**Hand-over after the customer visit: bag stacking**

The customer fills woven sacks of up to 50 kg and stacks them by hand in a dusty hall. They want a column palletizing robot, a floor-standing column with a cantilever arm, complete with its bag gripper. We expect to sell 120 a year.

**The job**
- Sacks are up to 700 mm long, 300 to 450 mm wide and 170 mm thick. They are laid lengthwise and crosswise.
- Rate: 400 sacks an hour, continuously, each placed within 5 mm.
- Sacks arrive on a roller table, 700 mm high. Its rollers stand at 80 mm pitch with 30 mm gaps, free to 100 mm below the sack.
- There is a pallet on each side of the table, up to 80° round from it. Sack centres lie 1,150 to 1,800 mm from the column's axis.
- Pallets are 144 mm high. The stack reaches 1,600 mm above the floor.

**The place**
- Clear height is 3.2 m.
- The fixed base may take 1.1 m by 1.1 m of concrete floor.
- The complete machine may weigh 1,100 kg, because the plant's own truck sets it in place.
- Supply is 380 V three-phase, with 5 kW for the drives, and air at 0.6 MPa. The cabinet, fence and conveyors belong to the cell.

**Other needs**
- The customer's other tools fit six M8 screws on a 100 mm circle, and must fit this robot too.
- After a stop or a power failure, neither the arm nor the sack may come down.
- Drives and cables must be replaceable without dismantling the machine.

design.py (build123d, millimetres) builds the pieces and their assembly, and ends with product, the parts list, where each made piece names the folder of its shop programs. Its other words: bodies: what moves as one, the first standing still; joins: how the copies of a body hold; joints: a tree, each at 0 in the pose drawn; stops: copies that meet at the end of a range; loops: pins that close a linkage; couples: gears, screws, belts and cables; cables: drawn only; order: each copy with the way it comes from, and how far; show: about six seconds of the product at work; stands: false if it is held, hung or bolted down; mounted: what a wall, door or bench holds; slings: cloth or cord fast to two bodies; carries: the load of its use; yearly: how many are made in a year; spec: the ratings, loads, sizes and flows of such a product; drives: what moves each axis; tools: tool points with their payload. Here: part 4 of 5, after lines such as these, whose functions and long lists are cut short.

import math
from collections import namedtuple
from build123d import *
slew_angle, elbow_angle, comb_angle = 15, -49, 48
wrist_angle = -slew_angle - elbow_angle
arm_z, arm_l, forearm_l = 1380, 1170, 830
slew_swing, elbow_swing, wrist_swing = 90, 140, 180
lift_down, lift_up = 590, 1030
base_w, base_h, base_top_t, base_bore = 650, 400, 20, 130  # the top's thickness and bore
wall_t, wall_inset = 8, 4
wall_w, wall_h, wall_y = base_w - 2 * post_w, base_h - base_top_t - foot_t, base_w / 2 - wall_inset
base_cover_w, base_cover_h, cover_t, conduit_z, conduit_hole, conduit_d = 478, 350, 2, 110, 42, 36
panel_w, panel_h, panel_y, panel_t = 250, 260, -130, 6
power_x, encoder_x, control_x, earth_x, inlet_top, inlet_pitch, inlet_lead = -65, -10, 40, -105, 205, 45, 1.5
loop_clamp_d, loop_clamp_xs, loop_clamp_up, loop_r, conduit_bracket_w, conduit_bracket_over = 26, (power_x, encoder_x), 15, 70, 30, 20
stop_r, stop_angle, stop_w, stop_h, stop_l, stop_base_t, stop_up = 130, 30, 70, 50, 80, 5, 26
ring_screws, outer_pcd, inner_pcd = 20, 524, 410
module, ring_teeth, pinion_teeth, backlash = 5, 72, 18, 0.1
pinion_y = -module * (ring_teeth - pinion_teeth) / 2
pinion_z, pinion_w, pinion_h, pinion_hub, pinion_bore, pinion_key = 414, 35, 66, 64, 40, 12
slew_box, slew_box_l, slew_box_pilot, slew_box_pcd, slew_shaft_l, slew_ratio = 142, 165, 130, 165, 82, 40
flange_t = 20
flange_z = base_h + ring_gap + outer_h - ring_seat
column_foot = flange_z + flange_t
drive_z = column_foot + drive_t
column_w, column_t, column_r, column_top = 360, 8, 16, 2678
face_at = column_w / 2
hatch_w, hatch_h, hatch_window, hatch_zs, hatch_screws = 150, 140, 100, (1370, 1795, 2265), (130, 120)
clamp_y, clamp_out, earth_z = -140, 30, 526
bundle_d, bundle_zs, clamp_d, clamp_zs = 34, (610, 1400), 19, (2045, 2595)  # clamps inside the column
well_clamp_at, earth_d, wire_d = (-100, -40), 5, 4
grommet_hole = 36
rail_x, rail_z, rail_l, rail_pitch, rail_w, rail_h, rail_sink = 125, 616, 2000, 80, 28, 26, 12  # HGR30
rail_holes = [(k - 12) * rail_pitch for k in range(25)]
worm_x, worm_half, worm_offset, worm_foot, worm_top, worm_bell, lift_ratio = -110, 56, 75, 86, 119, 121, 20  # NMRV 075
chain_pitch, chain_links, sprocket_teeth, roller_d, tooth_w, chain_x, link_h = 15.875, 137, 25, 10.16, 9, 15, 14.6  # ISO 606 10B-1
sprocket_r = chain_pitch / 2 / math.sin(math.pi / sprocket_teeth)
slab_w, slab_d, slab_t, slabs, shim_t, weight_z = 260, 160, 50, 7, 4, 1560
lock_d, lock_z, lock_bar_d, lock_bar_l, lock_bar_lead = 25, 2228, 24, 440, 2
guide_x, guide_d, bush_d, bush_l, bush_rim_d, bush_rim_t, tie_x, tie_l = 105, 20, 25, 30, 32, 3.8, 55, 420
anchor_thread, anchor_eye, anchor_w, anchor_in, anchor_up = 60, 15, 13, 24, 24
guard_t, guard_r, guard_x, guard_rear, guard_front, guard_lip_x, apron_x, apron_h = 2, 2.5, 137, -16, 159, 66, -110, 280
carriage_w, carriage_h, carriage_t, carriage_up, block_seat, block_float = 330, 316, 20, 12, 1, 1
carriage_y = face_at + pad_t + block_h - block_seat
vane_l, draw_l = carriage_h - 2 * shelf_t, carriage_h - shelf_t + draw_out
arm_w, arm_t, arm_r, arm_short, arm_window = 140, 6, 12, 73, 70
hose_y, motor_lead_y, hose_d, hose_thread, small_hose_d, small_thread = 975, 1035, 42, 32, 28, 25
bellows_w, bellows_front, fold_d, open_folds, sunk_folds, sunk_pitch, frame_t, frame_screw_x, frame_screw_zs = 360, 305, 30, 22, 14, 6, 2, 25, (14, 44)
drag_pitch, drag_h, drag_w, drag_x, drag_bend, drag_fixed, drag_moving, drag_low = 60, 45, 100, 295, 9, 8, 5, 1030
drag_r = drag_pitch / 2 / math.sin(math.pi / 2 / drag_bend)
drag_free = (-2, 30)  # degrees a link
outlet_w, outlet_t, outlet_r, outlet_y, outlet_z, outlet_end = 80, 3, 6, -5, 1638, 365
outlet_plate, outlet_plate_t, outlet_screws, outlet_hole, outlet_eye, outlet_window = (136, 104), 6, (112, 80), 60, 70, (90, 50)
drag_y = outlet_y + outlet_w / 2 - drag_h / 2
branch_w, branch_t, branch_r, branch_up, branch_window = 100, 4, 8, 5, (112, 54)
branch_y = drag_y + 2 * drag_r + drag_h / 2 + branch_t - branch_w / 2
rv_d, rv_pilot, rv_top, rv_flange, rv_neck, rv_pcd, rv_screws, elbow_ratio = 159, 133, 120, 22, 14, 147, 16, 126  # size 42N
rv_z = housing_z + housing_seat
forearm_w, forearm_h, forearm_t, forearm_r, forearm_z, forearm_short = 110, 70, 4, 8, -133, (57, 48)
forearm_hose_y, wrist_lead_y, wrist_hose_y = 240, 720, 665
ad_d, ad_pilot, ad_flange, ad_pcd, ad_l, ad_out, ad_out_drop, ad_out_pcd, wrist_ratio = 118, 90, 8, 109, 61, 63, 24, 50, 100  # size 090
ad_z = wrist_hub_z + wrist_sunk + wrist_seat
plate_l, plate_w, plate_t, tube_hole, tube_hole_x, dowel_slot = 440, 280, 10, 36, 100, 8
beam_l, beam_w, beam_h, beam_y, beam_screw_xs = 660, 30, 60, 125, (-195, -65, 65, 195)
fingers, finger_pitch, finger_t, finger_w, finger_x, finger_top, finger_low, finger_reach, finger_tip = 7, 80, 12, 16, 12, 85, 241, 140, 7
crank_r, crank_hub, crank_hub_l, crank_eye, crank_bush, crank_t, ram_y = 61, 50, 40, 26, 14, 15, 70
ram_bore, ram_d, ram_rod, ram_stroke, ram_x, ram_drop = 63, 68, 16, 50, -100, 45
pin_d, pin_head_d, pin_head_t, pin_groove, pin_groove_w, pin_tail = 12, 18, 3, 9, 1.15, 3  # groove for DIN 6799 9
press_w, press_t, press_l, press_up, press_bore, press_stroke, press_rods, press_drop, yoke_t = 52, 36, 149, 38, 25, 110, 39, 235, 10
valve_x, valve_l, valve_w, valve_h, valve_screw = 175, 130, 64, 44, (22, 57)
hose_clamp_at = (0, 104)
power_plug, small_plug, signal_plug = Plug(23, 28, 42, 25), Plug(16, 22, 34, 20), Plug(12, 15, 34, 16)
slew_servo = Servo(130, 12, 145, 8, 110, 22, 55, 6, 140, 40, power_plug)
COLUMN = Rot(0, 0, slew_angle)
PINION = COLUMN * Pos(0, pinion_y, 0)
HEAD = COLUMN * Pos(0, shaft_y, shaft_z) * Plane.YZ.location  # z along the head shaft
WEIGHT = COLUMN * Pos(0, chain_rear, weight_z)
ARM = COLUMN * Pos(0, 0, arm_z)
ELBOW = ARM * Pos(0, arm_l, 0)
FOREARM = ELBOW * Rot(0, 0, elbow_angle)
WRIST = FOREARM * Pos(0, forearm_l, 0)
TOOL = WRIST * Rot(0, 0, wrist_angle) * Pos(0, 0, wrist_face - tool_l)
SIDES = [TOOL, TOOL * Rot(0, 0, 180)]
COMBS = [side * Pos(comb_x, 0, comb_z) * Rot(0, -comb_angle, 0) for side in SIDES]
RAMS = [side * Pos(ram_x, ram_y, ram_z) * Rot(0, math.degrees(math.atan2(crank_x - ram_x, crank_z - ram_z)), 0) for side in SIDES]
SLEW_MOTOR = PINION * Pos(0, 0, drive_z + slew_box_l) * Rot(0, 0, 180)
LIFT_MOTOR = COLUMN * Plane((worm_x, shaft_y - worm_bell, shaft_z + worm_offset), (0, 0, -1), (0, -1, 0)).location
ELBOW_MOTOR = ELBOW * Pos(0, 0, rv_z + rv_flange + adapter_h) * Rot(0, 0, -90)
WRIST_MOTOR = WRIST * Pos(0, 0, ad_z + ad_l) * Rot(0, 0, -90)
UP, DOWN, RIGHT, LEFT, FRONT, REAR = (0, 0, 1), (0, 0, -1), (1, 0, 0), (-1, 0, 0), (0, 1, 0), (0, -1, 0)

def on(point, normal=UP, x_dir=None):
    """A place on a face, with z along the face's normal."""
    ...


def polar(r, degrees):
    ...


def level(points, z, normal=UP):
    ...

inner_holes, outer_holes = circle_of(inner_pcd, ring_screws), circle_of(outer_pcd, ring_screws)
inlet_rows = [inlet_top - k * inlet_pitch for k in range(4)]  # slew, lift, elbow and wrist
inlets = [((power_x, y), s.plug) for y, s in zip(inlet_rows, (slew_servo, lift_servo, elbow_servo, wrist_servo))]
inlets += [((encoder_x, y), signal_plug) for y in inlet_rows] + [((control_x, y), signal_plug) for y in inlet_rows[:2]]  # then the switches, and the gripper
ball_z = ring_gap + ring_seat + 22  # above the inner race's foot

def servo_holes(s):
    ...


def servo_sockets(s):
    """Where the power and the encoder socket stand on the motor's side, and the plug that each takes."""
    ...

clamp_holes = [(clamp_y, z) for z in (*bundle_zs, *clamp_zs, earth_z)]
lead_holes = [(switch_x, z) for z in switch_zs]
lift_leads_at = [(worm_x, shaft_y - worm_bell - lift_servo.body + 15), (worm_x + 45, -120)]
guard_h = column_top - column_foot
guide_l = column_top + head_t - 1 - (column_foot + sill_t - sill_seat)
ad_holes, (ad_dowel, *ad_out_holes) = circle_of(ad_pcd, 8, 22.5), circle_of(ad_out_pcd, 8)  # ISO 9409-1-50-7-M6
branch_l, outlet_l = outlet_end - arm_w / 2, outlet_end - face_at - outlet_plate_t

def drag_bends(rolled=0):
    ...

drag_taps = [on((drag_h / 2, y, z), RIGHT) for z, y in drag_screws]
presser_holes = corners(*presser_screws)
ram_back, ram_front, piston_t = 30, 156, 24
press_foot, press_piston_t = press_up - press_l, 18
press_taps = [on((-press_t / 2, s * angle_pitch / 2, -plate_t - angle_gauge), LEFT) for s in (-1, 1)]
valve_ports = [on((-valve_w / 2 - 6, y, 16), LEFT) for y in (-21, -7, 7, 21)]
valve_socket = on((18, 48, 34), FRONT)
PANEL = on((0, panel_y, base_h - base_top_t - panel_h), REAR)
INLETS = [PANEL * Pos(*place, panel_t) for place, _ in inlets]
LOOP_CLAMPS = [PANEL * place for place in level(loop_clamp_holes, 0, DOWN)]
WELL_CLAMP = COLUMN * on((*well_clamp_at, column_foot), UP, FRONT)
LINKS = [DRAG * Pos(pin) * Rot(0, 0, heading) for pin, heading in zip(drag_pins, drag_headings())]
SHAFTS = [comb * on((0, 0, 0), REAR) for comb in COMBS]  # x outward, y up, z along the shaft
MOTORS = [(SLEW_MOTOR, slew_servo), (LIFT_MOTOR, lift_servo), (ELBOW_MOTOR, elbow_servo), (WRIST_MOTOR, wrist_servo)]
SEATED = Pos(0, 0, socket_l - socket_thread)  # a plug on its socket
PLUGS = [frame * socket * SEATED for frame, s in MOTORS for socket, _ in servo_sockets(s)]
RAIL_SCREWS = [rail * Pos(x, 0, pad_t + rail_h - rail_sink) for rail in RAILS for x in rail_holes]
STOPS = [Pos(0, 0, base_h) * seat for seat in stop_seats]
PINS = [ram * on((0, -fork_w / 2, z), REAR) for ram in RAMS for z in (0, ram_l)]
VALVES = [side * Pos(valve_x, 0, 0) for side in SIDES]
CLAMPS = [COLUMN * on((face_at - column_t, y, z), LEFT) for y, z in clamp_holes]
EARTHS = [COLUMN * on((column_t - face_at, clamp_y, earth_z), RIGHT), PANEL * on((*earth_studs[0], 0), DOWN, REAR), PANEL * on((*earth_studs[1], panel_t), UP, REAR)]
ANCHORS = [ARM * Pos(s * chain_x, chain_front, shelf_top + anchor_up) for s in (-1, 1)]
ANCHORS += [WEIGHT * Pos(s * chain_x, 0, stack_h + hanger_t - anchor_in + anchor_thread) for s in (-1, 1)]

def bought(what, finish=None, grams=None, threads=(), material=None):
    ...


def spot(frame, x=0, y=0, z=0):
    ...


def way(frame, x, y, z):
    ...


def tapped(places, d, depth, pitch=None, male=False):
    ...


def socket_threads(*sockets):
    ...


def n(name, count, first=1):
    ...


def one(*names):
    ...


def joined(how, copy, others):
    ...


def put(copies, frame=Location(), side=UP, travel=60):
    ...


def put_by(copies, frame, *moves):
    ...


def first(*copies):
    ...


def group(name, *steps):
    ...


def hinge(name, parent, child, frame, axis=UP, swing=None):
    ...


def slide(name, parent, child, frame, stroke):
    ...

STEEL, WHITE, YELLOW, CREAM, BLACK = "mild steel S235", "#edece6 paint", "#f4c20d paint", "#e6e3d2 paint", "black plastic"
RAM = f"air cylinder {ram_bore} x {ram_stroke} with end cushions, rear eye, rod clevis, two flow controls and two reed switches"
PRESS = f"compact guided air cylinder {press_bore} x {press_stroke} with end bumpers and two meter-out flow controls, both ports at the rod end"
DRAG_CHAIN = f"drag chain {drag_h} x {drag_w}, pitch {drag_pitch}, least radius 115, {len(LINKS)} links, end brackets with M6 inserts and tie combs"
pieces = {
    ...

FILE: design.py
    **{name: bought(f"cable clamp {d} with insert M6", BLACK, grams, tapped([on((0, 0, 0), DOWN)], 6, 11))
       for name, d, grams in (("Conduit clamp", conduit_d, 15), ("Bundle clamp", bundle_d, 14), ("Hose clamp", small_hose_d, 12), ("Loop clamp", loop_clamp_d, 12), ("Cable clamp", clamp_d, 10), ("Wire clamp", wire_d, 8))},
    **{name: bought(f"rubber grommet for a {hole} hole", "black rubber", grams, material="rubber")
       for name, hole, grams in (("Grommet", grommet_hole, 6), ("Tube grommet", tube_hole, 8), ("Conduit grommet", conduit_hole, 6), ("Outlet grommet", outlet_hole, 12),
                                 ("Branch grommet", arm_window, 12), ("Base grommet", base_bore, 40))},
    "Well guard": bought(f"clip-on edge guard for {flange_t} plate, cut to length", "black rubber", 15, material="rubber"),
    "Hose gland": bought("gland M32 x 1.5 for corrugated conduit 42", BLACK, 35, tapped([Location()], hose_thread, 10, 1.5, True)),
    "Wrist gland": bought("gland M25 x 1.5 for corrugated conduit 28", BLACK, 14, tapped([Location()], small_thread, 10, 1.5, True)),
    "Outlet cap": bought("ribbed plug for square tube 80", BLACK, 35),
    "Branch cap": bought("ribbed plug for square tube 100", BLACK, 50),
    "Beam cap": bought("end cap for profile 30 x 60", BLACK, 8),
    "Slot nut": bought("serrated slot nut M8 for slot 8", "zinc steel", 9, tapped([Location()], 8, 5)),
    "Drag outer link": bought(DRAG_CHAIN, BLACK, 95),
    "Drag inner link": bought(DRAG_CHAIN, BLACK, 95),
    "Drag fixed end": bought(DRAG_CHAIN, BLACK, 70, tapped(drag_taps, 6, 8)),
    "Drag moving end": bought(DRAG_CHAIN, BLACK, 70, tapped(drag_taps, 6, 8)),
    "Pillow washer": bought("large washer DIN 440 R M8", "zinc steel", 13),
    "Crank bush": bought(f"dry plain bush {pin_d} x {crank_bush} x {crank_t}, steel-backed PTFE", "steel", 4),
    "Earth washer": bought("toothed lock washer DIN 6798 A 6.4", "zinc steel", 0.4),
    "Earth lug": bought("ring terminal M6, 6 mm2", "tin", 3),
    "Bellows": bought(f"way bellows 360 x 122, {open_folds + sunk_folds} folds {fold_d} deep, 76 to 1800 long, coated fabric with end frames", "black fabric", 2600, material="fabric"),
    "Ram barrel": bought(RAM, "aluminium", 850),
    "Ram rod": bought(RAM, "steel", 480),
    "Press barrel": bought(PRESS, "aluminium", 520, tapped(press_taps, 5, 8)),
    "Press rods": bought(PRESS, "steel", 300, tapped(level(presser_holes, -press_drop, DOWN), 5, yoke_t)),
    "Single valve": bought("manifold with one 5/3 closed-centre solenoid valve, 24 V 3 W, manual override, silencers and terminal box", "aluminium", 560, socket_threads((valve_socket, signal_plug))),
    "Double valve": bought("manifold with two 5/3 closed-centre solenoid valves, 24 V 3 W, manual overrides and silencers", "aluminium", 650),
}


def comb_body(k):
    return [f"Comb shaft-{k + 1}", f"Crank-{k + 1}", f"Crank bush-{k + 1}", *n("Pillow ring", 2, 2 * k + 1), *n("Grub screw", 2, 2 * k + 2), *n("Comb key", 2, 2 * k + 1), f"Crank key-{k + 1}", *n("Comb lever", 2, 2 * k + 1), *n("Hub screw", 3, 3 * k + 1),
            *n("Comb bar", 2, 2 * k + 1), *n("Bar screw", 4, 4 * k + 1), *n("Finger", fingers, fingers * k + 1)]


HANDS = ("right", "left")
drag_links = [f"Drag {('outer', 'inner')[k % 2]} link-{k // 2 + 1}" for k in range(len(LINKS))]
bodies = {
    "base": one("Base top"),
    "column": [*one("Outer race", "Column flange", "Column", "Stop bar", "Top stop", "Head plate", "Column cap", "Foot cover", "High fork pocket", "Outlet plate", "Outlet tube", "Drag plate", "Outlet cap", "Drag fixed end", "Earth lug", "Earth screw", "Earth nut",
                    "Earth washer", "Well clamp screw", "Well guard", "Outlet grommet", "Bellows", "Drive plate", "Slew reducer", "Slew motor", "Lift motor", "Gearbox stand", "Worm gearbox", "Bearing stand", "Flange bearing"), *n("Guide sill", 2),
               *n("Flange screw", ring_screws), *n("Flange washer", ring_screws), *n("Column gusset", 4), *n("Stop gusset", 2), *n("Buffer", 4), *one("Rail pad", "Plain pad", "Weight guard"), *n("Rail", 2), *n("Rail screw", 2 * len(rail_holes)),
               *n("Slew dog", 2), *n("Hatch", 3), *n("Cover screw", 15), *n("Pocket tab", 2), *n("Pocket screw", 4), *n("Eye plate", 2), *n("Eye lug", 2), *n("Eye screw", 8),
               *n("Bundle clamp", 2), *n("Cable clamp", 3), "Wire clamp-1", *n("Clamp screw", len(CLAMPS)), *n("Limit switch", 2), *n("Switch screw", 4), *n("Outlet screw", 4), *n("Drag screw", 4), *n("Bellows screw", 2), *n("Slew reducer screw", 4),
               *n("Motor screw", 8), *n("Power plug", 2), *n("Encoder plug", 2), *n("Gearbox screw", 4), *n("Stand screw", 2), *n("Bearing screw", 4), *n("Bearing nut", 4), *n("Sill screw", 4), *n("Guide rod", 2),
               *n("Guide screw", 2), *n("Grommet", 2), *n("Drive washer", 4), *n("Drive screw", 4), *n("Gearbox stand screw", 4), *n("Weight buffer", 2), *n("Ring plug", 2), *one("Grease nipple", "Grease pipe")],
    "pinion": one("Slew output", "Pinion", "End washer", "End screw"),
    "slew rotor": one("Slew rotor", "Slew input"),
    "head shaft": [*one("Worm wheel", "Head shaft", "Gear key", "Sprocket key", "Sprocket", "Set screw", "Flange bearing ring", "Grub screw"), "End washer-2", "End screw-2"],
    "lift rotor": one("Lift rotor", "Worm"),
    "counterweight": [*n("Weight slab", slabs - 1), *n("Weight shim", 2), *one("Lock slab", "Weight hanger"), *n("Guide bush", 4), *n("Tie rod", 2), *n("Tie nut", 4), *n("Chain anchor", 2, 3), *n("Chain end", 2, 3), *n("Anchor nut", 2, 3)],
    "arm": [*one("Carriage plate", "Arm tube", "Arm branch", "Branch cap", "Branch grommet", "Elbow housing", "Elbow reducer", "Adapter seal", "Motor seal", "Motor adapter", "Elbow motor", "Hose gland", "Drag moving end"), "Grommet-3",
            *n("Rail block", 4), *n("Block screw", 16), *one("Carriage shelf", "Buffer shelf", "Switch vane"), *n("Arm rib", 2), *n("Elbow reducer screw", rv_screws), *n("Motor screw", 4, 9), "Power plug-3", "Encoder plug-3",
            *n("Chain anchor", 2), *n("Chain end", 2), *n("Anchor nut", 2), *n("Draw nut", 2), *n("Drag screw", 4, 5), *n("Bellows screw", 4, 3), *n("Grease plug", 2), *n("Arm hatch", 2), *n("Arm hatch screw", 8)],
    "elbow rotor": one("Elbow rotor", "Elbow input"),
    "forearm": [*one("Elbow output", "Elbow hub", "Elbow dowel", "Forearm tube", "Forearm knee", "Wrist hub", "Wrist reducer", "Wrist motor", "Wrist gland", "Wrist plug", "Hub seal"), "Hose gland-2", "Grommet-4",
                *n("Elbow hub screw", 6), *n("Wrist reducer screw", 8), *n("Wrist motor screw", 4), "Encoder plug-4", "Grease plug-3", *n("Arm hatch", 2, 3), *n("Arm hatch screw", 8, 9)],
    "wrist rotor": one("Wrist rotor", "Wrist input"),
    "gripper": [*one("Wrist output", "Tool flange", "Gripper plate", "Spigot ring", "Press barrel", "Press bracket", "Single valve", "Double valve", "Gripper plug", "Hose clamp", "Hose clamp screw"), *n("Tool flange screw", len(ad_out_holes)), *n("Tool dowel", 2), *n("Gripper screw", 4), *n("Beam", 2), *n("Beam cap", 4),
                *n("Slot nut", 16), *n("Beam screw", 8), *n("Pillow block", 4), *n("Pillow washer", 8), *n("Pillow screw", 8), *n("Ram fork", 2), *n("Fork screw", 4), *n("Press screw", 2), *n("Bracket screw", 2),
                *n("Valve screw", 4), *n("Tube grommet", 2), "Clevis pin-1", "Clevis pin-3", "Pin clip-1", "Pin clip-3"],
    **{f"{hand} comb": comb_body(k) for k, hand in enumerate(HANDS)},
    **{f"{hand} barrel": [f"Ram barrel-{k + 1}"] for k, hand in enumerate(HANDS)},
    **{f"{hand} rod": [f"Ram rod-{k + 1}", f"Clevis pin-{2 * k + 2}", f"Pin clip-{2 * k + 2}"] for k, hand in enumerate(HANDS)},
    "presser": [*one("Press rods", "Presser"), *n("Presser screw", 4)],
    **{f"link {k + 1}": [link] for k, link in enumerate(drag_links)},
}

# All welds are MIG fillets; their beads are not drawn
# Screws of the drives, the chains' anchors, the counterweight and the gripper go in with threadlocker; those of the elbow's hub with thread sealant.
joins = [
    *joined("weld", "Foot plate-1", ["Corner post-2", "Corner post-3", "Base wall-3", "Low fork pocket-1"]), *joined("weld", "Foot plate-2", ["Corner post-1", "Corner post-4", "Base wall-1", "Low fork pocket-2"]),
    *joined("weld", "Base wall-1", ["Corner post-1", "Corner post-4", "Low fork pocket-2", *n("Base rib", 2)]), *joined("weld", "Base wall-2", ["Corner post-1", "Corner post-2", *n("Base rib", 2, 3)]),
    *joined("weld", "Base wall-3", ["Corner post-2", "Corner post-3", "Low fork pocket-1", *n("Base rib", 2, 5)]), *joined("weld", "Rear wall-1", ["Corner post-3", "Corner post-4", "Conduit bracket-1"]),
    *joined("weld", "Base top-1", [*n("Corner post", 4), *n("Base wall", 3), *n("Base rib", 6), *one("Rear wall", "Inlet panel", "Slew post")]),
    *joined("weld", "Column-1", [*one("Column flange", "Head plate", "Column cap", "Stop bar", "Top stop", "Rail pad", "Plain pad"), *n("Column gusset", 4), *n("Stop gusset", 2)]),
    *joined("weld", "Column flange-1", [*n("Column gusset", 4), *n("Stop gusset", 2), *n("Slew dog", 2), "Weight guard-1"]), *joined("weld", "Stop bar-1", n("Stop gusset", 2)), *joined("weld", "Head plate-1", one("Column cap", "Weight guard")),
    *joined("weld", "High fork pocket-1", n("Pocket tab", 2)), *[[f"Eye plate-{k}", f"Eye lug-{k}", "weld"] for k in (1, 2)], *joined("weld", "Outlet tube-1", one("Outlet plate", "Drag plate")),
    *joined("weld", "Carriage plate-1", [*one("Arm tube", "Carriage shelf", "Buffer shelf"), *n("Arm rib", 2)]), *joined("weld", "Arm tube-1", [*n("Arm rib", 2), *one("Arm branch", "Elbow housing")]),
    *joined("weld", "Switch vane-1", one("Carriage shelf", "Buffer shelf")), *joined("weld", "Forearm tube-1", one("Elbow hub", "Wrist hub", "Forearm knee")),
    *[join for k in (0, 1) for bar in n("Comb bar", 2, 2 * k + 1) for join in joined("weld", bar, n("Finger", fingers, fingers * k + 1))],
    ["Conduit grommet-1", "Base cover-1", "press"], *joined("press", "Column cap-1", n("Grommet", 2)), ["Grommet-3", "Arm tube-1", "press"], ["Grommet-4", "Forearm tube-1", "press"],
    ["Base grommet-1", "Base top-1", "press"], ["Outlet grommet-1", "Column-1", "press"], ["Branch grommet-1", "Arm tube-1", "press"], *joined("press", "Gripper plate-1", n("Tube grommet", 2)),

    ["Well guard-1", "Column flange-1", "clamp"], *[[f"Crank bush-{k}", f"Crank-{k}", "press"] for k in (1, 2)],
    ["Outlet cap-1", "Outlet tube-1", "press"], ["Branch cap-1", "Arm branch-1", "press"], *joined("press", "Beam-1", n("Beam cap", 2)), *joined("press", "Beam-2", n("Beam cap", 2, 3)),
    *joined("press", "Weight slab-1", n("Guide bush", 2)), *joined("press", f"Weight slab-{slabs - 1}", n("Guide bush", 2, 3)),
    *[[f"Weight buffer-{k}", f"Guide rod-{k}", "press"] for k in (1, 2)], *joined("rests", "Lock bar-1", n("Base rib", 2, 5)),
    ["Elbow dowel-1", "Elbow hub-1", "press"], ["Tool dowel-1", "Wrist output-1", "press"], ["Tool dowel-2", "Gripper plate-1", "press"], ["Spigot ring-1", "Gripper plate-1", "press"],
    *[[f"Chain end-{k}", f"Chain anchor-{k}", "linked"] for k in range(1, 5)],
]

# The vane covers a lift switch from 70 before the buffers to the end of their stroke. While one is covered or its lead is broken, also at power-up, the lift may only creep, or its brake falls in.
# A run-in at full speed has 118 J. Going up, the carriage's buffers take it in 18. Going down they get only the loaded arm's 39 J, since chains cannot push: counterweight and rotor run on with 79 J,
# and after 10 the weight meets its own buffers (200 N/mm the pair). These stop it in 21 with 4.2 kN, or in 50 with 10 kN against the motor's peak, when the tie rods are still 66 under the head plate.
# A slew dog trips its switch 1 degree past the range, and meets its buffer 2 degrees past it.
# Each range is the axis's own: with the elbow folded past 120 degrees, the controller's zones also keep the gripper off the drag chain and the base.
turn_per_mm = 360 / (sprocket_teeth * chain_pitch)
joints = [
    hinge("slew", "base", "column", Pos(0, 0, base_h + ball_z), UP, [-slew_swing - slew_angle, slew_swing - slew_angle]),
    slide("lift", "column", "arm", ARM * Pos(0, carriage_y, 0), [-lift_down, lift_up]),
    hinge("elbow", "arm", "forearm", ELBOW * Pos(0, 0, rv_z), UP, [-elbow_swing - elbow_angle, elbow_swing - elbow_angle]),
    hinge("wrist", "forearm", "gripper", WRIST * Pos(0, 0, ad_z), UP, [-wrist_swing - wrist_angle, wrist_swing - wrist_angle]),
    hinge("pinion", "column", "pinion", PINION * Pos(0, 0, drive_z)),
    hinge("slew rotor", "column", "slew rotor", SLEW_MOTOR),
    hinge("head shaft", "column", "head shaft", HEAD),
    hinge("lift rotor", "column", "lift rotor", LIFT_MOTOR),
    slide("counterweight", "column", "counterweight", WEIGHT, [-lift_up, lift_down]),
    hinge("elbow rotor", "arm", "elbow rotor", ELBOW_MOTOR),
    hinge("wrist rotor", "forearm", "wrist rotor", WRIST_MOTOR),
    *[hinge(f"{hand} comb", "gripper", f"{hand} comb", COMBS[k], FRONT, [0, comb_angle]) for k, hand in enumerate(HANDS)],
    *[hinge(f"{hand} barrel", "gripper", f"{hand} barrel", RAMS[k], FRONT, [-5, 5]) for k, hand in enumerate(HANDS)],
    *[slide(f"{hand} rod", f"{hand} barrel", f"{hand} rod", RAMS[k] * Pos(0, 0, ram_front), [0, ram_stroke]) for k, hand in enumerate(HANDS)],
    slide("presser", "gripper", "presser", TOOL * Pos(0, 0, press_foot), [0, press_stroke]),
    *[{**hinge(f"link {k + 1}", f"link {k}" if k else "column", f"link {k + 1}", link, UP, [drag_free[0] - bend, drag_free[1] - bend]), "limp": True} for k, (link, bend) in enumerate(zip(LINKS, drag_bends()))],
]

couples = [
    {"follows": "pinion", "drive": "slew", "ratio": -ring_teeth / pinion_teeth, "between": one("Pinion", "Inner race")},
    {"follows": "slew rotor", "drive": "pinion", "ratio": slew_ratio, "between": one("Slew input", "Slew output"), "unit": True},
    {"follows": "head shaft", "drive": "lift", "ratio": turn_per_mm, "cable": True},
    {"follows": "counterweight", "drive": "lift", "ratio": -1, "cable": True},
    {"follows": "lift rotor", "drive": "head shaft", "ratio": lift_ratio, "between": one("Worm", "Worm wheel"), "unit": True},
    {"follows": "elbow rotor", "drive": "elbow", "ratio": elbow_ratio, "between": one("Elbow input", "Elbow output"), "unit": True},
    {"follows": "wrist rotor", "drive": "wrist", "ratio": wrist_ratio, "between": one("Wrist input", "Wrist output"), "unit": True},
]

# Rated torque of the motor x ratio x efficiency; each driver's current limit holds the peak within what its reducer bears. The cylinders work at 0.6 MPa.
drives = [
    {"joint": "slew", "by": one("Slew motor", "Slew rotor"), "rated": 1000, "peak": 1600, "speed": 75, "brake": True},
    {"joint": "lift", "by": one("Lift motor", "Lift rotor"), "rated": 2400, "peak": 4000, "speed": 660, "brake": True},
    {"joint": "elbow", "by": one("Elbow motor", "Elbow rotor"), "rated": 385, "peak": 1000, "speed": 119, "brake": True},
    {"joint": "wrist", "by": one("Wrist motor", "Wrist rotor"), "rated": 100, "peak": 160, "speed": 180, "brake": True},
    *[{"joint": f"{hand} comb", "by": [f"Ram barrel-{k + 1}", f"Ram rod-{k + 1}"], "rated": 85, "peak": 104, "speed": 150} for k, hand in enumerate(HANDS)],
    {"joint": "presser", "by": one("Press barrel", "Press rods"), "rated": 240, "peak": 290, "speed": 300},
]


def motor_steps(name, frame, screws, plugs):
    return [put(one(f"{name} motor", f"{name} rotor"), frame, UP, 70), put(screws, frame, UP, 40), put(plugs, frame, RIGHT, 15)]


def comb_steps(k):
    shaft, side = SHAFTS[k], SIDES[k]
    bars, keys, levers, sets = n("Comb bar", 2, 2 * k + 1), n("Comb key", 2, 2 * k + 1), n("Comb lever", 2, 2 * k + 1), n("Hub screw", 3, 3 * k + 1)
    return [
        group(f"fingers {k + 1}", first(f"Finger-{fingers * k + 1}"), put(bars, shaft, RIGHT, 30), put(n("Finger", fingers - 1, fingers * k + 2), shaft, LEFT, 30)),
        group(f"comb {k + 1}", first(f"Comb shaft-{k + 1}"), put(f"Crank key-{k + 1}", shaft, RIGHT, 15),
              group(f"crank {k + 1}", first(f"Crank-{k + 1}"), put(f"Crank bush-{k + 1}", shaft, DOWN, 20)), put(f"@crank {k + 1}", shaft, DOWN, 150),
              put([f"Pillow block-{2 * k + 1}", f"Pillow ring-{2 * k + 1}"], shaft, UP, 100), put([f"Pillow block-{2 * k + 2}", f"Pillow ring-{2 * k + 2}"], shaft, DOWN, 100),
              put(keys, shaft, RIGHT, 15), put(levers[0], shaft, UP, 30), put(levers[1], shaft, DOWN, 30), put(sets, shaft, LEFT, 30), put(n("Grub screw", 2, 2 * k + 2), side, DOWN, 20)),
        put(f"@comb {k + 1}", side, DOWN, 60), put(n("Pillow washer", 4, 4 * k + 1), side, DOWN, 20), put(n("Pillow screw", 4, 4 * k + 1), side, DOWN, 40),
        put(f"@fingers {k + 1}", shaft, LEFT, 30), put(n("Bar screw", 4, 4 * k + 1), shaft, LEFT, 40),
    ]


def ram_steps(k):
    """The cylinder is hung in its fork first; the comb's crank rises into the clevis."""
    side = SIDES[k]
    pinned = [[put(f"Clevis pin-{m}", side, REAR, 45), put(f"Pin clip-{m}", PINS[2 * k], LEFT, 20)] for m in (2 * k + 1, 2 * k + 2)]
    return [put([f"Ram barrel-{k + 1}", f"Ram rod-{k + 1}"], side, DOWN, 150), *pinned[0], *comb_steps(k), *pinned[1]]


def rail_steps(k):
    """A rail comes with its two blocks on it."""
    return [group(f"rail {k + 1}", first(f"Rail-{k + 1}"), put(f"Rail block-{2 * k + 1}", side=DOWN, travel=rail_l / 2), put(f"Rail block-{2 * k + 2}", travel=rail_l * 0.6)), put(f"@rail {k + 1}", COLUMN, FRONT)]


def behind_panel(copy, place):
    """In by the hatchway, under the inlet panel and up to its back."""
    return put_by(copy, Location(), (0, 20, 0), (0, 0, PANEL.position.Z - 30 - place.position.Z), (0, -300, 0))


earth_parts = ("Earth washer", "Earth lug", "Earth nut")
rail_screws = n("Rail screw", len(RAIL_SCREWS))
under_blocks = [screw for screw, place in zip(rail_screws, RAIL_SCREWS) if abs(place.position.Z - arm_z - carriage_up) < carriage_h / 2 + 10]
order = [
    # base weldment
    first("Base top-1"), put(n("Corner post", 4), side=DOWN), put([*n("Base wall", 3), "Rear wall-1"], side=DOWN, travel=400), put([*n("Base rib", 6), *one("Inlet panel", "Conduit bracket")], side=DOWN, travel=400),
    put(n("Foot plate", 2), side=DOWN), put("Low fork pocket-1", side=LEFT), put("Low fork pocket-2", side=RIGHT), put("Slew post-1"),
    put(n("Floor stud", 8), travel=130), put(n("Floor washer", 8), travel=110), put(n("Floor nut", 8), travel=110),
    put("Earth screw-2", side=REAR, travel=200), *[behind_panel(f"{name}-2", EARTHS[1]) for name in earth_parts], behind_panel("Earth screw-3", EARTHS[2]), *[put(f"{name}-3", side=REAR, travel=200) for name in earth_parts],
    *map(behind_panel, n("Loop clamp", 2), LOOP_CLAMPS), put(n("Base clamp screw", 2), side=REAR, travel=30), put("Conduit clamp-1", side=REAR), put("Base clamp screw-3", side=RIGHT, travel=30),
    put([*n("Power inlet", 3), "Wrist inlet-1", *n("Signal inlet", 4), *n("Control inlet", 2)], side=REAR, travel=200), put("Dump valve-1", side=REAR, travel=200), put(n("Inlet screw", 2), side=REAR, travel=30),
    put("Base grommet-1"), put(n("Home switch", 2), side=DOWN, travel=80), put(n("Home switch nut", 2), side=DOWN),
    *[step for k, stop in enumerate(STOPS, 1) for step in (put(f"Slew stop-{k}"), put(f"Slew stop screw-{k}", stop, UP, stop_l + 20))],
    put(one("Inner race", "Outer race"), travel=80), put(n("Inner race screw", ring_screws), travel=80),
    # column
    group("column",
          first("Column-1"), put("Column flange-1", side=DOWN), put(n("Column gusset", 4), travel=40), put(n("Stop gusset", 2), COLUMN, FRONT), put(n("Slew dog", 2), side=DOWN),
          put(one("Rail pad", "Plain pad", "Stop bar", "Top stop"), COLUMN, FRONT), put("Weight guard-1", travel=guard_h + 20), put("Head plate-1"), put("Column cap-1"),
          *[put_by(copy, COLUMN, (clamp_out + column_t - face_at, 0, 0), (0, 0, way_in - z), (0, -150, 0))
            for copy, (y, z), way_in in zip([*n("Bundle clamp", 2), *n("Cable clamp", 2), "Wire clamp-1"], clamp_holes, (bundle_zs[0], hatch_zs[0], hatch_zs[2], hatch_zs[2], earth_z + 20))],
          put(n("Clamp screw", len(CLAMPS)), COLUMN, RIGHT, 30), put("Earth screw-1", COLUMN, LEFT, 30), *[put_by(copy, COLUMN, (100, 0, 0), (0, -150, 0)) for copy in one(*earth_parts)],
          put("Cable clamp-3", COLUMN, REAR, 160), put("Well clamp screw-1", side=DOWN), put("Well guard-1", COLUMN, FRONT, 50), put("Outlet grommet-1", COLUMN, RIGHT, 20),
          *rail_steps(0), *rail_steps(1), put([screw for screw in rail_screws if screw not in under_blocks], COLUMN, FRONT, 40),
          {**put(under_blocks, COLUMN, FRONT, 40), "aside": {block: [0, 0, 5 * rail_pitch] for block in n("Rail block", 4)}},
          put(n("Buffer", 2), travel=20), put(n("Buffer", 2, 3), side=DOWN, travel=20), put(n("Limit switch", 2), COLUMN, FRONT), put(n("Switch screw", 4), COLUMN, FRONT, 30),
          group("counterweight", first("Weight slab-1"), put(n("Guide bush", 2)), put("Weight shim-1"), put("Lock slab-1"), *[put(slab) for slab in n("Weight slab", slabs - 3, 2)], put("Weight shim-2"),
                group("top slab", first(f"Weight slab-{slabs - 1}"), put(n("Guide bush", 2, 3), side=DOWN)), put("@top slab"), put("Weight hanger-1"),
                put(n("Tie rod", 2), travel=tie_l), put(n("Tie nut", 2), side=DOWN), put(n("Tie nut", 2, 3)),
                *[step for k in (3, 4) for step in (group(f"anchor {k}", first(f"Chain anchor-{k}"), put(f"Anchor nut-{k}", side=DOWN)), put(f"@anchor {k}"))]),
          put(n("Weight buffer", 2), side=DOWN, travel=guide_l + 60), put("@counterweight", side=DOWN, travel=1700),
          *[put_by(f"Guide sill-{k}", COLUMN, (-s * 80, 0, 0), (0, 0, -120)) for k, s in ((1, -1), (2, 1))], put(n("Sill screw", 4), side=DOWN),
          # each rod goes in soaped, through its buffer, which a hand holds by the front window
          put(n("Guide rod", 2), travel=guide_l + 20), put(n("Guide screw", 2), side=DOWN), put(n("Ring plug", 2), travel=20)),
    put("@column", travel=120),
    *[put_by(f"{name}-{k + 1}", COLUMN, (0, 0, 50), (*outer_holes[k], 0)) for start in (0, 2, 4, 1, 3) for k in (start, start + 10, start + 5, start + 15) for name in ("Flange washer", "Flange screw")],
    # slewing drive: in by the door, down into mesh, and pushed outward until the backlash is gone at the ring's high point
    group("slew drive", first("Drive plate-1"), put(one("Slew reducer", "Slew output", "Slew input"), travel=80), put(n("Slew reducer screw", 4), side=DOWN),
          put("Pinion-1", side=DOWN, travel=80), put("End washer-1", side=DOWN), put("End screw-1", side=DOWN), put("Grease pipe-1", side=DOWN, travel=20), put("Grease nipple-1", travel=20)),
    put_by("@slew drive", COLUMN, (0, 0, column_foot - pinion_z + 30), (0, -300, 0)), *[put_by(n(name, 4), COLUMN, (0, 0, 45), (0, -200, 0)) for name in ("Drive washer", "Drive screw")],
    put_by(one("Slew motor", "Slew rotor"), COLUMN, (0, 0, slew_servo.shaft_l + 3), (0, -300, 0)), *[put_by(f"Motor screw-{k + 1}", COLUMN, (0, 0, 30), (math.copysign(40, -x), 0, 0), (0, -300, 0)) for k, (x, _) in enumerate(servo_holes(slew_servo))],
    put_by(one("Power plug", "Encoder plug"), COLUMN, (-15, 0, 0), (0, -300, 0)),
    # lift drive: the bearing and its stand find their place on the shaft, and are tightened last
    put("Gearbox stand-1"), put(n("Gearbox stand screw", 4), travel=40), put(one("Worm gearbox", "Worm wheel", "Worm"), COLUMN, LEFT), put(n("Gearbox screw", 4), COLUMN, RIGHT, 40),
    group("head shaft", first("Head shaft-1"), put(one("Gear key", "Sprocket key"), HEAD, RIGHT, 15), put("Sprocket-1", HEAD, UP, 150), put("Set screw-1", HEAD, RIGHT, 30)),
    put("@head shaft", HEAD, UP, 300), put("End washer-2", HEAD, DOWN), put("End screw-2", HEAD, DOWN),
    group("bearing stand", first("Bearing stand-1"), put(one("Flange bearing", "Flange bearing ring"), HEAD, DOWN), put(n("Bearing screw", 4), HEAD, UP), put(n("Bearing nut", 4), HEAD, DOWN)),
    put("@bearing stand", HEAD, UP, 80), put(n("Stand screw", 2)), put("Grub screw-1", HEAD, LEFT, 120), put(n("Grommet", 2), travel=20),
    *motor_steps("Lift", LIFT_MOTOR, n("Motor screw", 4, 5), ["Power plug-2", "Encoder plug-2"]),
    # carriage and arm. The chains are hung with the carriage on its buffers, the counterweight on its bar and the draw nuts backed off by 8: the rear connecting links go in
    # by the column's front window, then the front ones over the carriage. The draw nuts then even the chains and lift the weight off its bar.
    group("arm", first("Carriage plate-1"), put("Arm tube-1", ARM, FRONT), put(one("Carriage shelf", "Buffer shelf"), ARM, REAR), put("Switch vane-1", ARM, REAR), put(n("Arm rib", 2)), put("Arm branch-1", ARM, RIGHT), put("Elbow housing-1", ARM, FRONT), put("Branch grommet-1", ARM, RIGHT, branch_l + 20),
          *[step for k in (1, 2) for step in (group(f"anchor {k}", first(f"Chain anchor-{k}"), put(f"Anchor nut-{k}", side=DOWN)), put(f"@anchor {k}"))], put(n("Draw nut", 2), side=DOWN, travel=draw_l)),
    put("@arm", ARM, FRONT, 100), *[put_by(n("Block screw", 8, k), ARM, (0, 40, 0), (s * 300, 0, 0)) for k, s in ((1, -1), (9, 1))], {"put": n("Chain end", 4), "in_place": "opened"},
    # elbow and forearm
    group("elbow reducer", first(*one("Elbow reducer", "Elbow output", "Elbow input")), put("Adapter seal-1", travel=100), put("Motor adapter-1", travel=80), put("Motor seal-1", travel=20),
          put("Grease plug-1", travel=20), put("Grease plug-2", ARM, FRONT, 20)),
    put("@elbow reducer", travel=180), put(n("Elbow reducer screw", rv_screws), travel=120),
    *motor_steps("Elbow", ELBOW_MOTOR, n("Motor screw", 4, 9), ["Power plug-3", "Encoder plug-3"]), put(["Hose gland-1", "Grommet-3"], travel=20),
    group("forearm", first("Forearm tube-1"), put("Elbow hub-1", FOREARM, REAR), put("Wrist hub-1", FOREARM, FRONT), put("Forearm knee-1", side=DOWN), put(one("Elbow dowel", "Hub seal"), travel=30),
          group("wrist reducer", first(*one("Wrist reducer", "Wrist output", "Wrist input")), put("Tool dowel-1", side=DOWN, travel=25)), put("@wrist reducer", travel=120), put(n("Wrist reducer screw", 8), travel=100),
          *motor_steps("Wrist", WRIST_MOTOR, n("Wrist motor screw", 4), ["Wrist plug-1", "Encoder plug-4"]), put(["Hose gland-2", "Wrist gland-1", "Grommet-4"], travel=20)),
    put("@forearm", side=DOWN), put([*n("Elbow hub screw", 6), "Grease plug-3"], side=DOWN, travel=120),
    *[put_by(copies, frame, (0, 0, -12), (200, 0, 0)) for k, frame in ((1, ARM), (3, FOREARM)) for copies in (n("Arm hatch", 2, k), n("Arm hatch screw", 8, 4 * k - 3))],
    # gripper
    put("Tool flange-1", side=DOWN), put(n("Tool flange screw", len(ad_out_holes)), side=DOWN, travel=100),
    group("gripper",
          first("Gripper plate-1"), put(["Spigot ring-1", "Tool dowel-2"], travel=25), put(n("Ram fork", 2), side=DOWN), put(n("Fork screw", 4)),
          group("press", first(*one("Press barrel", "Press rods")), put("Press bracket-1", TOOL, LEFT, 20), put(n("Press screw", 2), TOOL, LEFT, 20)), put("@press", side=DOWN), put(n("Bracket screw", 2), side=DOWN),
          put([*one("Single valve", "Double valve", "Hose clamp"), *n("Tube grommet", 2)]), put(n("Valve screw", 4)), put("Hose clamp screw-1", side=DOWN),
          *[step for k in (0, 1) for step in (group(f"beam {k + 1}", first(f"Beam-{k + 1}"), *[put(f"Slot nut-{m}", TOOL, RIGHT, beam_l) for m in (*range(4 * k + 1, 4 * k + 5), *((16, 15, 9, 10), (14, 13, 11, 12))[k])],
                                                    put(f"Beam cap-{2 * k + 1}", TOOL, LEFT, 20), put(f"Beam cap-{2 * k + 2}", TOOL, RIGHT, 20)), put(f"@beam {k + 1}", side=DOWN))],
          put(n("Beam screw", 8)), *ram_steps(0), *ram_steps(1)),
    put("@gripper", side=DOWN), put(n("Gripper screw", 4), side=DOWN), put("Presser-1", side=DOWN), put(n("Presser screw", 4), side=DOWN), put("Gripper plug-1", TOOL, FRONT, 15),
    # cable ways and covers
    group("outlet", first("Outlet tube-1"), put("Outlet plate-1", COLUMN, LEFT), put("Drag plate-1", COLUMN, FRONT)),
    put("@outlet", COLUMN, RIGHT), put(n("Outlet screw", 4), COLUMN, RIGHT, 30),
    put_by([*one("Drag fixed end", "Drag moving end"), *drag_links], COLUMN, (0, 0, -80), (150, 0, 0)), put(n("Drag screw", 8), COLUMN, FRONT, 20), put(one("Outlet cap", "Branch cap"), COLUMN, RIGHT, 20),
    put("Bellows-1", COLUMN, FRONT, 150), put(n("Bellows screw", 6), COLUMN, FRONT, 20),
    *[step for k, side in ((1, LEFT), (2, RIGHT)) for step in (group(f"eye {k}", first(f"Eye plate-{k}"), put(f"Eye lug-{k}", COLUMN, side)), put(f"@eye {k}", COLUMN, side), put(n("Eye screw", 4, 4 * k - 3), COLUMN, side))],
    group("high pocket", first("High fork pocket-1"), put("Pocket tab-1", COLUMN, LEFT), put("Pocket tab-2", COLUMN, RIGHT)),
    put("@high pocket", COLUMN, REAR, 150), put(n("Pocket screw", 2), COLUMN, LEFT), put(n("Pocket screw", 2, 3), COLUMN, RIGHT),
    put([*n("Hatch", 3), "Foot cover-1"], COLUMN, REAR), put(n("Cover screw", 15), COLUMN, REAR, 20),
    put("Lock bar-1", side=REAR, travel=lock_bar_l + wall_y),
    # the cabinet's plugs are passed through the cover's hole one by one, the thickest first; the cover slides back along the conduit while they are plugged in
    put([*n("Power plug", 3, 4), "Wrist plug-2", *n("Encoder plug", 4, 5), *n("Control plug", 2), "Valve plug-1"], side=REAR, travel=15),
    put("Base cover-1", side=REAR), put([*n("Base cover screw", 6), "Conduit grommet-1"], side=REAR, travel=20),
]


def at(body, frame, x, y, z, *heading):
    """A point of a cable, and which way it runs there."""
    return [body, spot(frame, x, y, z), way(frame, *Vector(heading).normalized())]


def leaving(body, frame, out=0):
    return at(body, frame, 0, 0, out, *UP)


def entering(body, frame, out=0):
    return at(body, frame, 0, 0, out, *DOWN)


def cable(d, finish, *points):
    return {"d": d, "finish": finish, "through": [list(point) for point in points]}


def behind(k):
    """The back of an inlet."""
    return at("base", INLETS[k], 0, 0, -panel_t, *DOWN)


def round_loop(clamp, x, y, well_x, well_y):
    """Down through one of the panel's clamps, at x and y in its bore, round a hanging loop and up through the ring's bore. At least 650 lie free between this clamp
    and the column's first, to take the slew's twist."""
    low = LOOP_CLAMPS[clamp] * Pos(x, 12, clamp_out + y)
    (x0, y0, z0), rise = low.position, well_y - (well_front + well_rear) / 2
    return [at("base", low, 0, -24, 0, *FRONT), at("base", low, 0, 0, 0, *FRONT), at("base", Location(), (x0 + well_x) / 2, y0 + loop_r, z0 - loop_r + y, well_x - x0, 2 * loop_r, 0),
            at("base", Location(), well_x, y0 - y + 2 * loop_r + rise, z0 + 10, *UP), at("base", Location(), well_x, rise - 15, base_h - 5, 0, -0.2, 1), at("column", COLUMN, well_x, well_y, flange_z + 8, *UP)]


def from_inlet(k, x, y, well_x, well_y):
    """From an inlet down to its clamp, the upper rows' leads bowing over the lower ones, and on round the loop."""
    (inlet_x, high), _ = inlets[k]
    clamp, bow = int(inlet_x != power_x), 25 + (high - inlet_rows[-1]) / 4
    return [behind(k), at("base", PANEL, loop_clamp_xs[clamp] + x, high - bow - abs(inlet_x - loop_clamp_xs[clamp]) / 2, -bow, *REAR), *round_loop(clamp, x, y, well_x, well_y)]


def in_well_clamp(x, z):
    return [at("column", WELL_CLAMP, x, y, clamp_out + z, *FRONT) for y in (-11, 11)]


def in_bundle(k=None):
    """Behind the guard's apron, and up the column's right rear corner through both bundle clamps: in the middle, or at one of eight places round it."""
    x, y = (0, 0) if k is None else polar(bundle_d / 2 - 5.3, 45 * k)
    return [at("column", COLUMN, 96, y - 41, column_foot + 48 + x, 1, -0.3, 0.15), *[at("column", COLUMN, face_at - column_t - clamp_out + x, clamp_y + y, z + dz, *UP) for z in bundle_zs for dz in (-12, 12)]]


def in_clamps(x, y, zs=clamp_zs):
    return [at("column", COLUMN, face_at - column_t - clamp_out + x, clamp_y + y, z + 5, *UP) for z in zs]


def to_arm(k):
    """Up the column, out of the outlet, round the drag chain and along the arm; k counts the six places side by side."""
    x, row, file = 13 * (k - 2.5), k // 2 - 1, k % 2
    y = outlet_y - 10 + 12 * file
    return [*in_bundle(k), at("column", COLUMN, guard_x + 8, y - 26 - 8 * row, outlet_z - 50 + 11 * row, 0, 0.45, 1), at("column", COLUMN, face_at - 4, y, outlet_z + 4 + 11 * row, *RIGHT),
            at("column", COLUMN, drag_x + x - 42, y + 5, outlet_z + 4 + 11 * row, 1, 0.3, 0), at("column", COLUMN, drag_x + x, drag_y - 3, outlet_z - 48, *DOWN),
            *[at(f"link {m + 1}", link, drag_pitch / 2, 0, x, *RIGHT) for m, link in enumerate(LINKS)],
            at("arm", ARM, drag_x + x, drag_y + 2 * drag_r - 3, -22, *UP), at("arm", ARM, drag_x + x - 50, branch_y + 8, 27 + 11 * row, *LEFT),
            at("arm", ARM, arm_w / 2, branch_y - 7 + 14 * file, branch_up + 12 * row, *LEFT), at("arm", ARM, 7 - 14 * file, branch_y + 80, 12 * row, *FRONT)]


def over_elbow(x=0, y=0):
    return [at("arm", ARM, x, hose_y + y, arm_w / 2 + 15, *UP), at("arm", ARM, x - 20, hose_y + 65 + y, 225, -0.25, 0.7, 0.65), at("forearm", FOREARM, x - 25, 55, 278 - y, -0.5, 0.85, -0.1),
            at("forearm", FOREARM, x - 55, 205 - y, 140, 0.1, 0.4, -0.9), at("forearm", FOREARM, x, forearm_hose_y - y, forearm_z + forearm_h / 2 + 15, *DOWN)]


def along_forearm(k, x, y):
    """From the arm through the elbow's hose into the forearm."""
    return [*to_arm(k), at("arm", ARM, x, hose_y - 70, -5, *FRONT), at("arm", ARM, x, hose_y + y, arm_w / 2 - 12, *UP), *over_elbow(x, y),
            at("forearm", FOREARM, x, forearm_hose_y - y, forearm_z + 22, *DOWN), at("forearm", FOREARM, x, forearm_hose_y + 45, forearm_z - 16, *FRONT)]


def round_wrist(x=0):
    """900 of hose, which arches past the motor and turns with the gripper. Its clamp points away from the forearm at the wrist's zero, so both ends of the range
    need the same length: there the loop stands off to one side, only its last straight lies under the forearm, 15 clear of it, and no bend is under radius 130."""
    top = forearm_z + forearm_h / 2
    return [at("forearm", FOREARM, x, wrist_hose_y, top + 30, *UP), at("forearm", FOREARM, x - 10, wrist_hose_y + 7, top + 93, -0.35, 0.28, 0.89),
            at("gripper", TOOL, x - 125, 187, 278, -0.35, 0.94, 0), at("gripper", TOOL, x - 107, 322, 172, 0.5, 0.2, -0.85),
            *[at("gripper", TOOL, x, hose_clamp_at[1] + y, clamp_out, *REAR) for y in (10, -10)]]


def to_gripper(k, x, y):
    return [*along_forearm(k, x, y), at("forearm", FOREARM, x, wrist_hose_y - 40, forearm_z - 16, *FRONT), at("forearm", FOREARM, x, wrist_hose_y, forearm_z + 22, *UP), *round_wrist(x)]


def to_wrist_motor(k, x, y, plug):
    return [*along_forearm(k, x, y), at("forearm", FOREARM, x, wrist_lead_y - 40, forearm_z - 16, *FRONT), at("forearm", FOREARM, x, wrist_lead_y, forearm_z + forearm_h / 2 - 8, *UP),
            at("forearm", FOREARM, x, wrist_lead_y + y / 2, forearm_z + forearm_h / 2 + 35, *UP), entering("forearm", plug)]


def to_elbow_motor(k, x, y, plug):
    return [*to_arm(k), at("arm", ARM, x, motor_lead_y - 70, -20, *FRONT), at("arm", ARM, x, motor_lead_y + y, arm_w / 2 - 10, *UP), at("arm", ARM, x, motor_lead_y + y, 120, *UP), entering("arm", plug)]


def to_lift_motor(k, y, lead_at, plug):
    return [*in_bundle(k), *in_clamps(0, y), at("column", COLUMN, face_at - column_t - clamp_out - 38, clamp_y + y, column_top - 42, *LEFT),
            at("column", COLUMN, lead_at[0] + 38, lead_at[1], column_top - 42, *LEFT), at("column", COLUMN, *lead_at, column_top - 3, *UP), entering("column", plug)]


def to_slew_motor(x, plug):
    z = plug.position.Z
    return [at("column", COLUMN, x, -52, column_foot + 70, 0, -0.3, 1), at("column", COLUMN, x, pinion_y, z - 42, *UP), entering("column", plug)]


def to_limit_switch(k):
    """In the duct between the guard and the column's right and front walls."""
    (x, z), inner = lead_holes[k], face_at - column_t
    side, front = (guard_x + inner) / 2, (guard_front + inner) / 2
    return [at("column", COLUMN, side, -45, z - 80, *UP), at("column", COLUMN, side, 35, z, *FRONT), at("column", COLUMN, side, front - 18, z, *FRONT),
            at("column", COLUMN, side - 18, front, z, *LEFT), at("column", COLUMN, x + 13, front - 2, z, *LEFT), at("column", COLUMN, x, face_at - column_t / 2, z, *FRONT)]


def through_plate(k, port, x, y):
    return [leaving("gripper", VALVES[k] * valve_ports[port]), at("gripper", SIDES[k], tube_hole_x + x, y, -2, *DOWN)]


def in_conduit(x=0, z=0):
    """Through the conduit's clamp and the cover, and away along the floor."""
    return [*[at("base", Location(), x, y, conduit_z + z, *REAR) for y in (conduit_mouth, -wall_y - 10)], at("base", Location(), x - 30, -wall_y - 150, conduit_z / 2 + z, -0.45, -0.75, -0.45),
            at("base", Location(), -210, -wall_y - 260 - x, conduit_d / 2 + z, *LEFT)]


def from_plug(k, x, z):
    """From the plug on an inlet down into the conduit, at x and z in its bore."""
    boot = INLETS[k] * SEATED * Pos(0, 0, inlets[k][1].length)
    middle = (boot.position + Vector(x, conduit_mouth, conduit_z + z)) / 2
    return [leaving("base", boot), at("base", Location(), *middle, x - boot.position.X, 0, conduit_z + z - boot.position.Z), *in_conduit(x, z)]


def lift_chain(k, side):
    wrap = [at("head shaft" if a == 90 else "column", HEAD, *polar(sprocket_r, a), side * chain_x, *polar(1, a + 90), 0) for a in (0, 90, 180)]
    return cable(14, "blackened steel", leaving("arm", ANCHORS[k], anchor_eye + chain_pitch), *wrap, entering("counterweight", ANCHORS[k + 2], anchor_eye + chain_pitch))


# Supply, all from the control cabinet (380 V three-phase, 16 A), by the inlets and the dump valve in the base. Its lockable isolator and the lockable shut-off valve of its air unit are the cell's lock-off points.
#   power and wrist inlets, one for each motor: slew driver 4 A (8 peak), lift driver 5.5 A (16 peak), elbow driver 3 A (9 peak) and wrist driver (220 V, from phase and
#     neutral) 2.6 A (4 peak), each on its own 6-core cable: phases, earth, and the motor's spring-applied brake (24 V, 0.9 A at most, from its driver's brake output).
#   earth: the cabinet's wire ends on one of the panel's studs, and a second wire runs from the other to the column's; each motor's earth core bonds the link that carries the motor.
#   signal inlets: four absolute encoders (5 V 0.2 A each, from their drivers).
#   control inlets, 24 V 1.5 A, fused 2 A: one for both slew switches (home and overtravel) and both lift switches, one for the gripper's 12-core cable (six valve coils
#     from controller outputs, four reed switches to its inputs).
#   dump valve: air at 0.6 MPa; its own lead carries its coil (24 V 0.13 A, from the safety relay) and its pressure switch.
#   Each motor's thermal protector reports by its encoder cable; each driver has its breaker in the cabinet.
#   The cabinet's stop button, the gate switch and an overtravel switch drop the safety relay, for a stop of category 1: the drivers brake all four axes into
#     their resistors (the loaded slew in 0.4 s and 14 degrees), and after 0.5 s the contactor opens and all four brakes fall in. If the mains fail, the brakes alone stop it as fast.
#   The same relay cuts the 24 V of all valve coils at once, and the dump valve vents the line. The gripper's valves spring to their closed centre, so combs
#     and presser halt where they are and the bag stays held; with the line vented, a valve's manual override lets the air out of its cylinder.
# Each lead is drawn in ready-made, the thickest plug first, by the hatches of column, arm and forearm; the drag chain's bridges unclip. Those that twist with the slew are of a torsion grade, for 180 degrees a metre.
# The conduit is a zipped sleeve round the cabinet's leads, and its grommet is slit. The thickest plug, 28, passes the cover's hole of 42 beside two leads of 11.
# The hoses and the conduit are hollow, and are drawn solid round what runs in them
POWER, SIGNAL, EARTH, AIR, HOSE = "#d96a1e rubber", "black rubber", "#8fbf2a plastic", "#3d7fd1 plastic", "black plastic"
BOOTS = [place * Pos(0, 0, plug.length) for place, plug in zip(PLUGS, [plug for _, s in MOTORS for _, plug in servo_sockets(s)])]
well_front, well_rear = guard_rear - 9, guard_rear - 22  # the two rows of lines in the cable well
conduit_mouth = wall_t - wall_y + conduit_bracket_w
# Diameter, and place in the conduit, of the lead to each inlet
feeds = [(11, -7.5, 8), (11, 10, 4.5), (10, 2, 11.5), (8, -10.5, -6.5), (7, 0, 3), (7, -5.5, -1), (7, 10, -7.5), (7, -5, -12), (6, 1, -13.5), (7, -13, 0.5)]
cables = [
    lift_chain(0, -1), lift_chain(1, 1),
    cable(11, POWER, *from_inlet(0, -5.5, 4.5, -33, well_front), *in_well_clamp(3, -2), *to_slew_motor(-150, BOOTS[0])),
    cable(7, SIGNAL, *from_inlet(4, -1, 8, -14, well_rear), *in_well_clamp(-4.5, 3), *to_slew_motor(-140, BOOTS[1])),
    cable(11, SIGNAL, *from_inlet(1, 5.5, 4.5, -20, well_front), *to_lift_motor(None, 3.5, lift_leads_at[0], BOOTS[2])),
    cable(7, SIGNAL, *from_inlet(5, -7, 4, -5, well_rear), *to_lift_motor(6, -5.5, lift_leads_at[1], BOOTS[3])),
    cable(10, SIGNAL, *from_inlet(2, 5.5, -5.5, -7, well_front), *to_elbow_motor(0, -5, 0, BOOTS[4])),

    cable(7, SIGNAL, *from_inlet(6, -6.5, -3, 4, well_rear), *to_elbow_motor(3, 6, -4, BOOTS[5])),
    cable(8, SIGNAL, *from_inlet(3, -3.5, -5.5, 17, well_front), *to_wrist_motor(1, -5, 5, BOOTS[6])),
    cable(7, SIGNAL, *from_inlet(7, -1, -7.5, 13, well_rear), *to_wrist_motor(4, 5, -5, BOOTS[7])),
    cable(7, SIGNAL, *from_inlet(9, 5.5, 5.5, 27, well_front), *to_gripper(5, 5, 5), at("gripper", TOOL, 32, 70, 36, *RIGHT), at("gripper", TOOL, valve_x - 10, 120, 36, *RIGHT),
          entering("gripper", VALVES[0] * valve_socket * SEATED, signal_plug.length)),
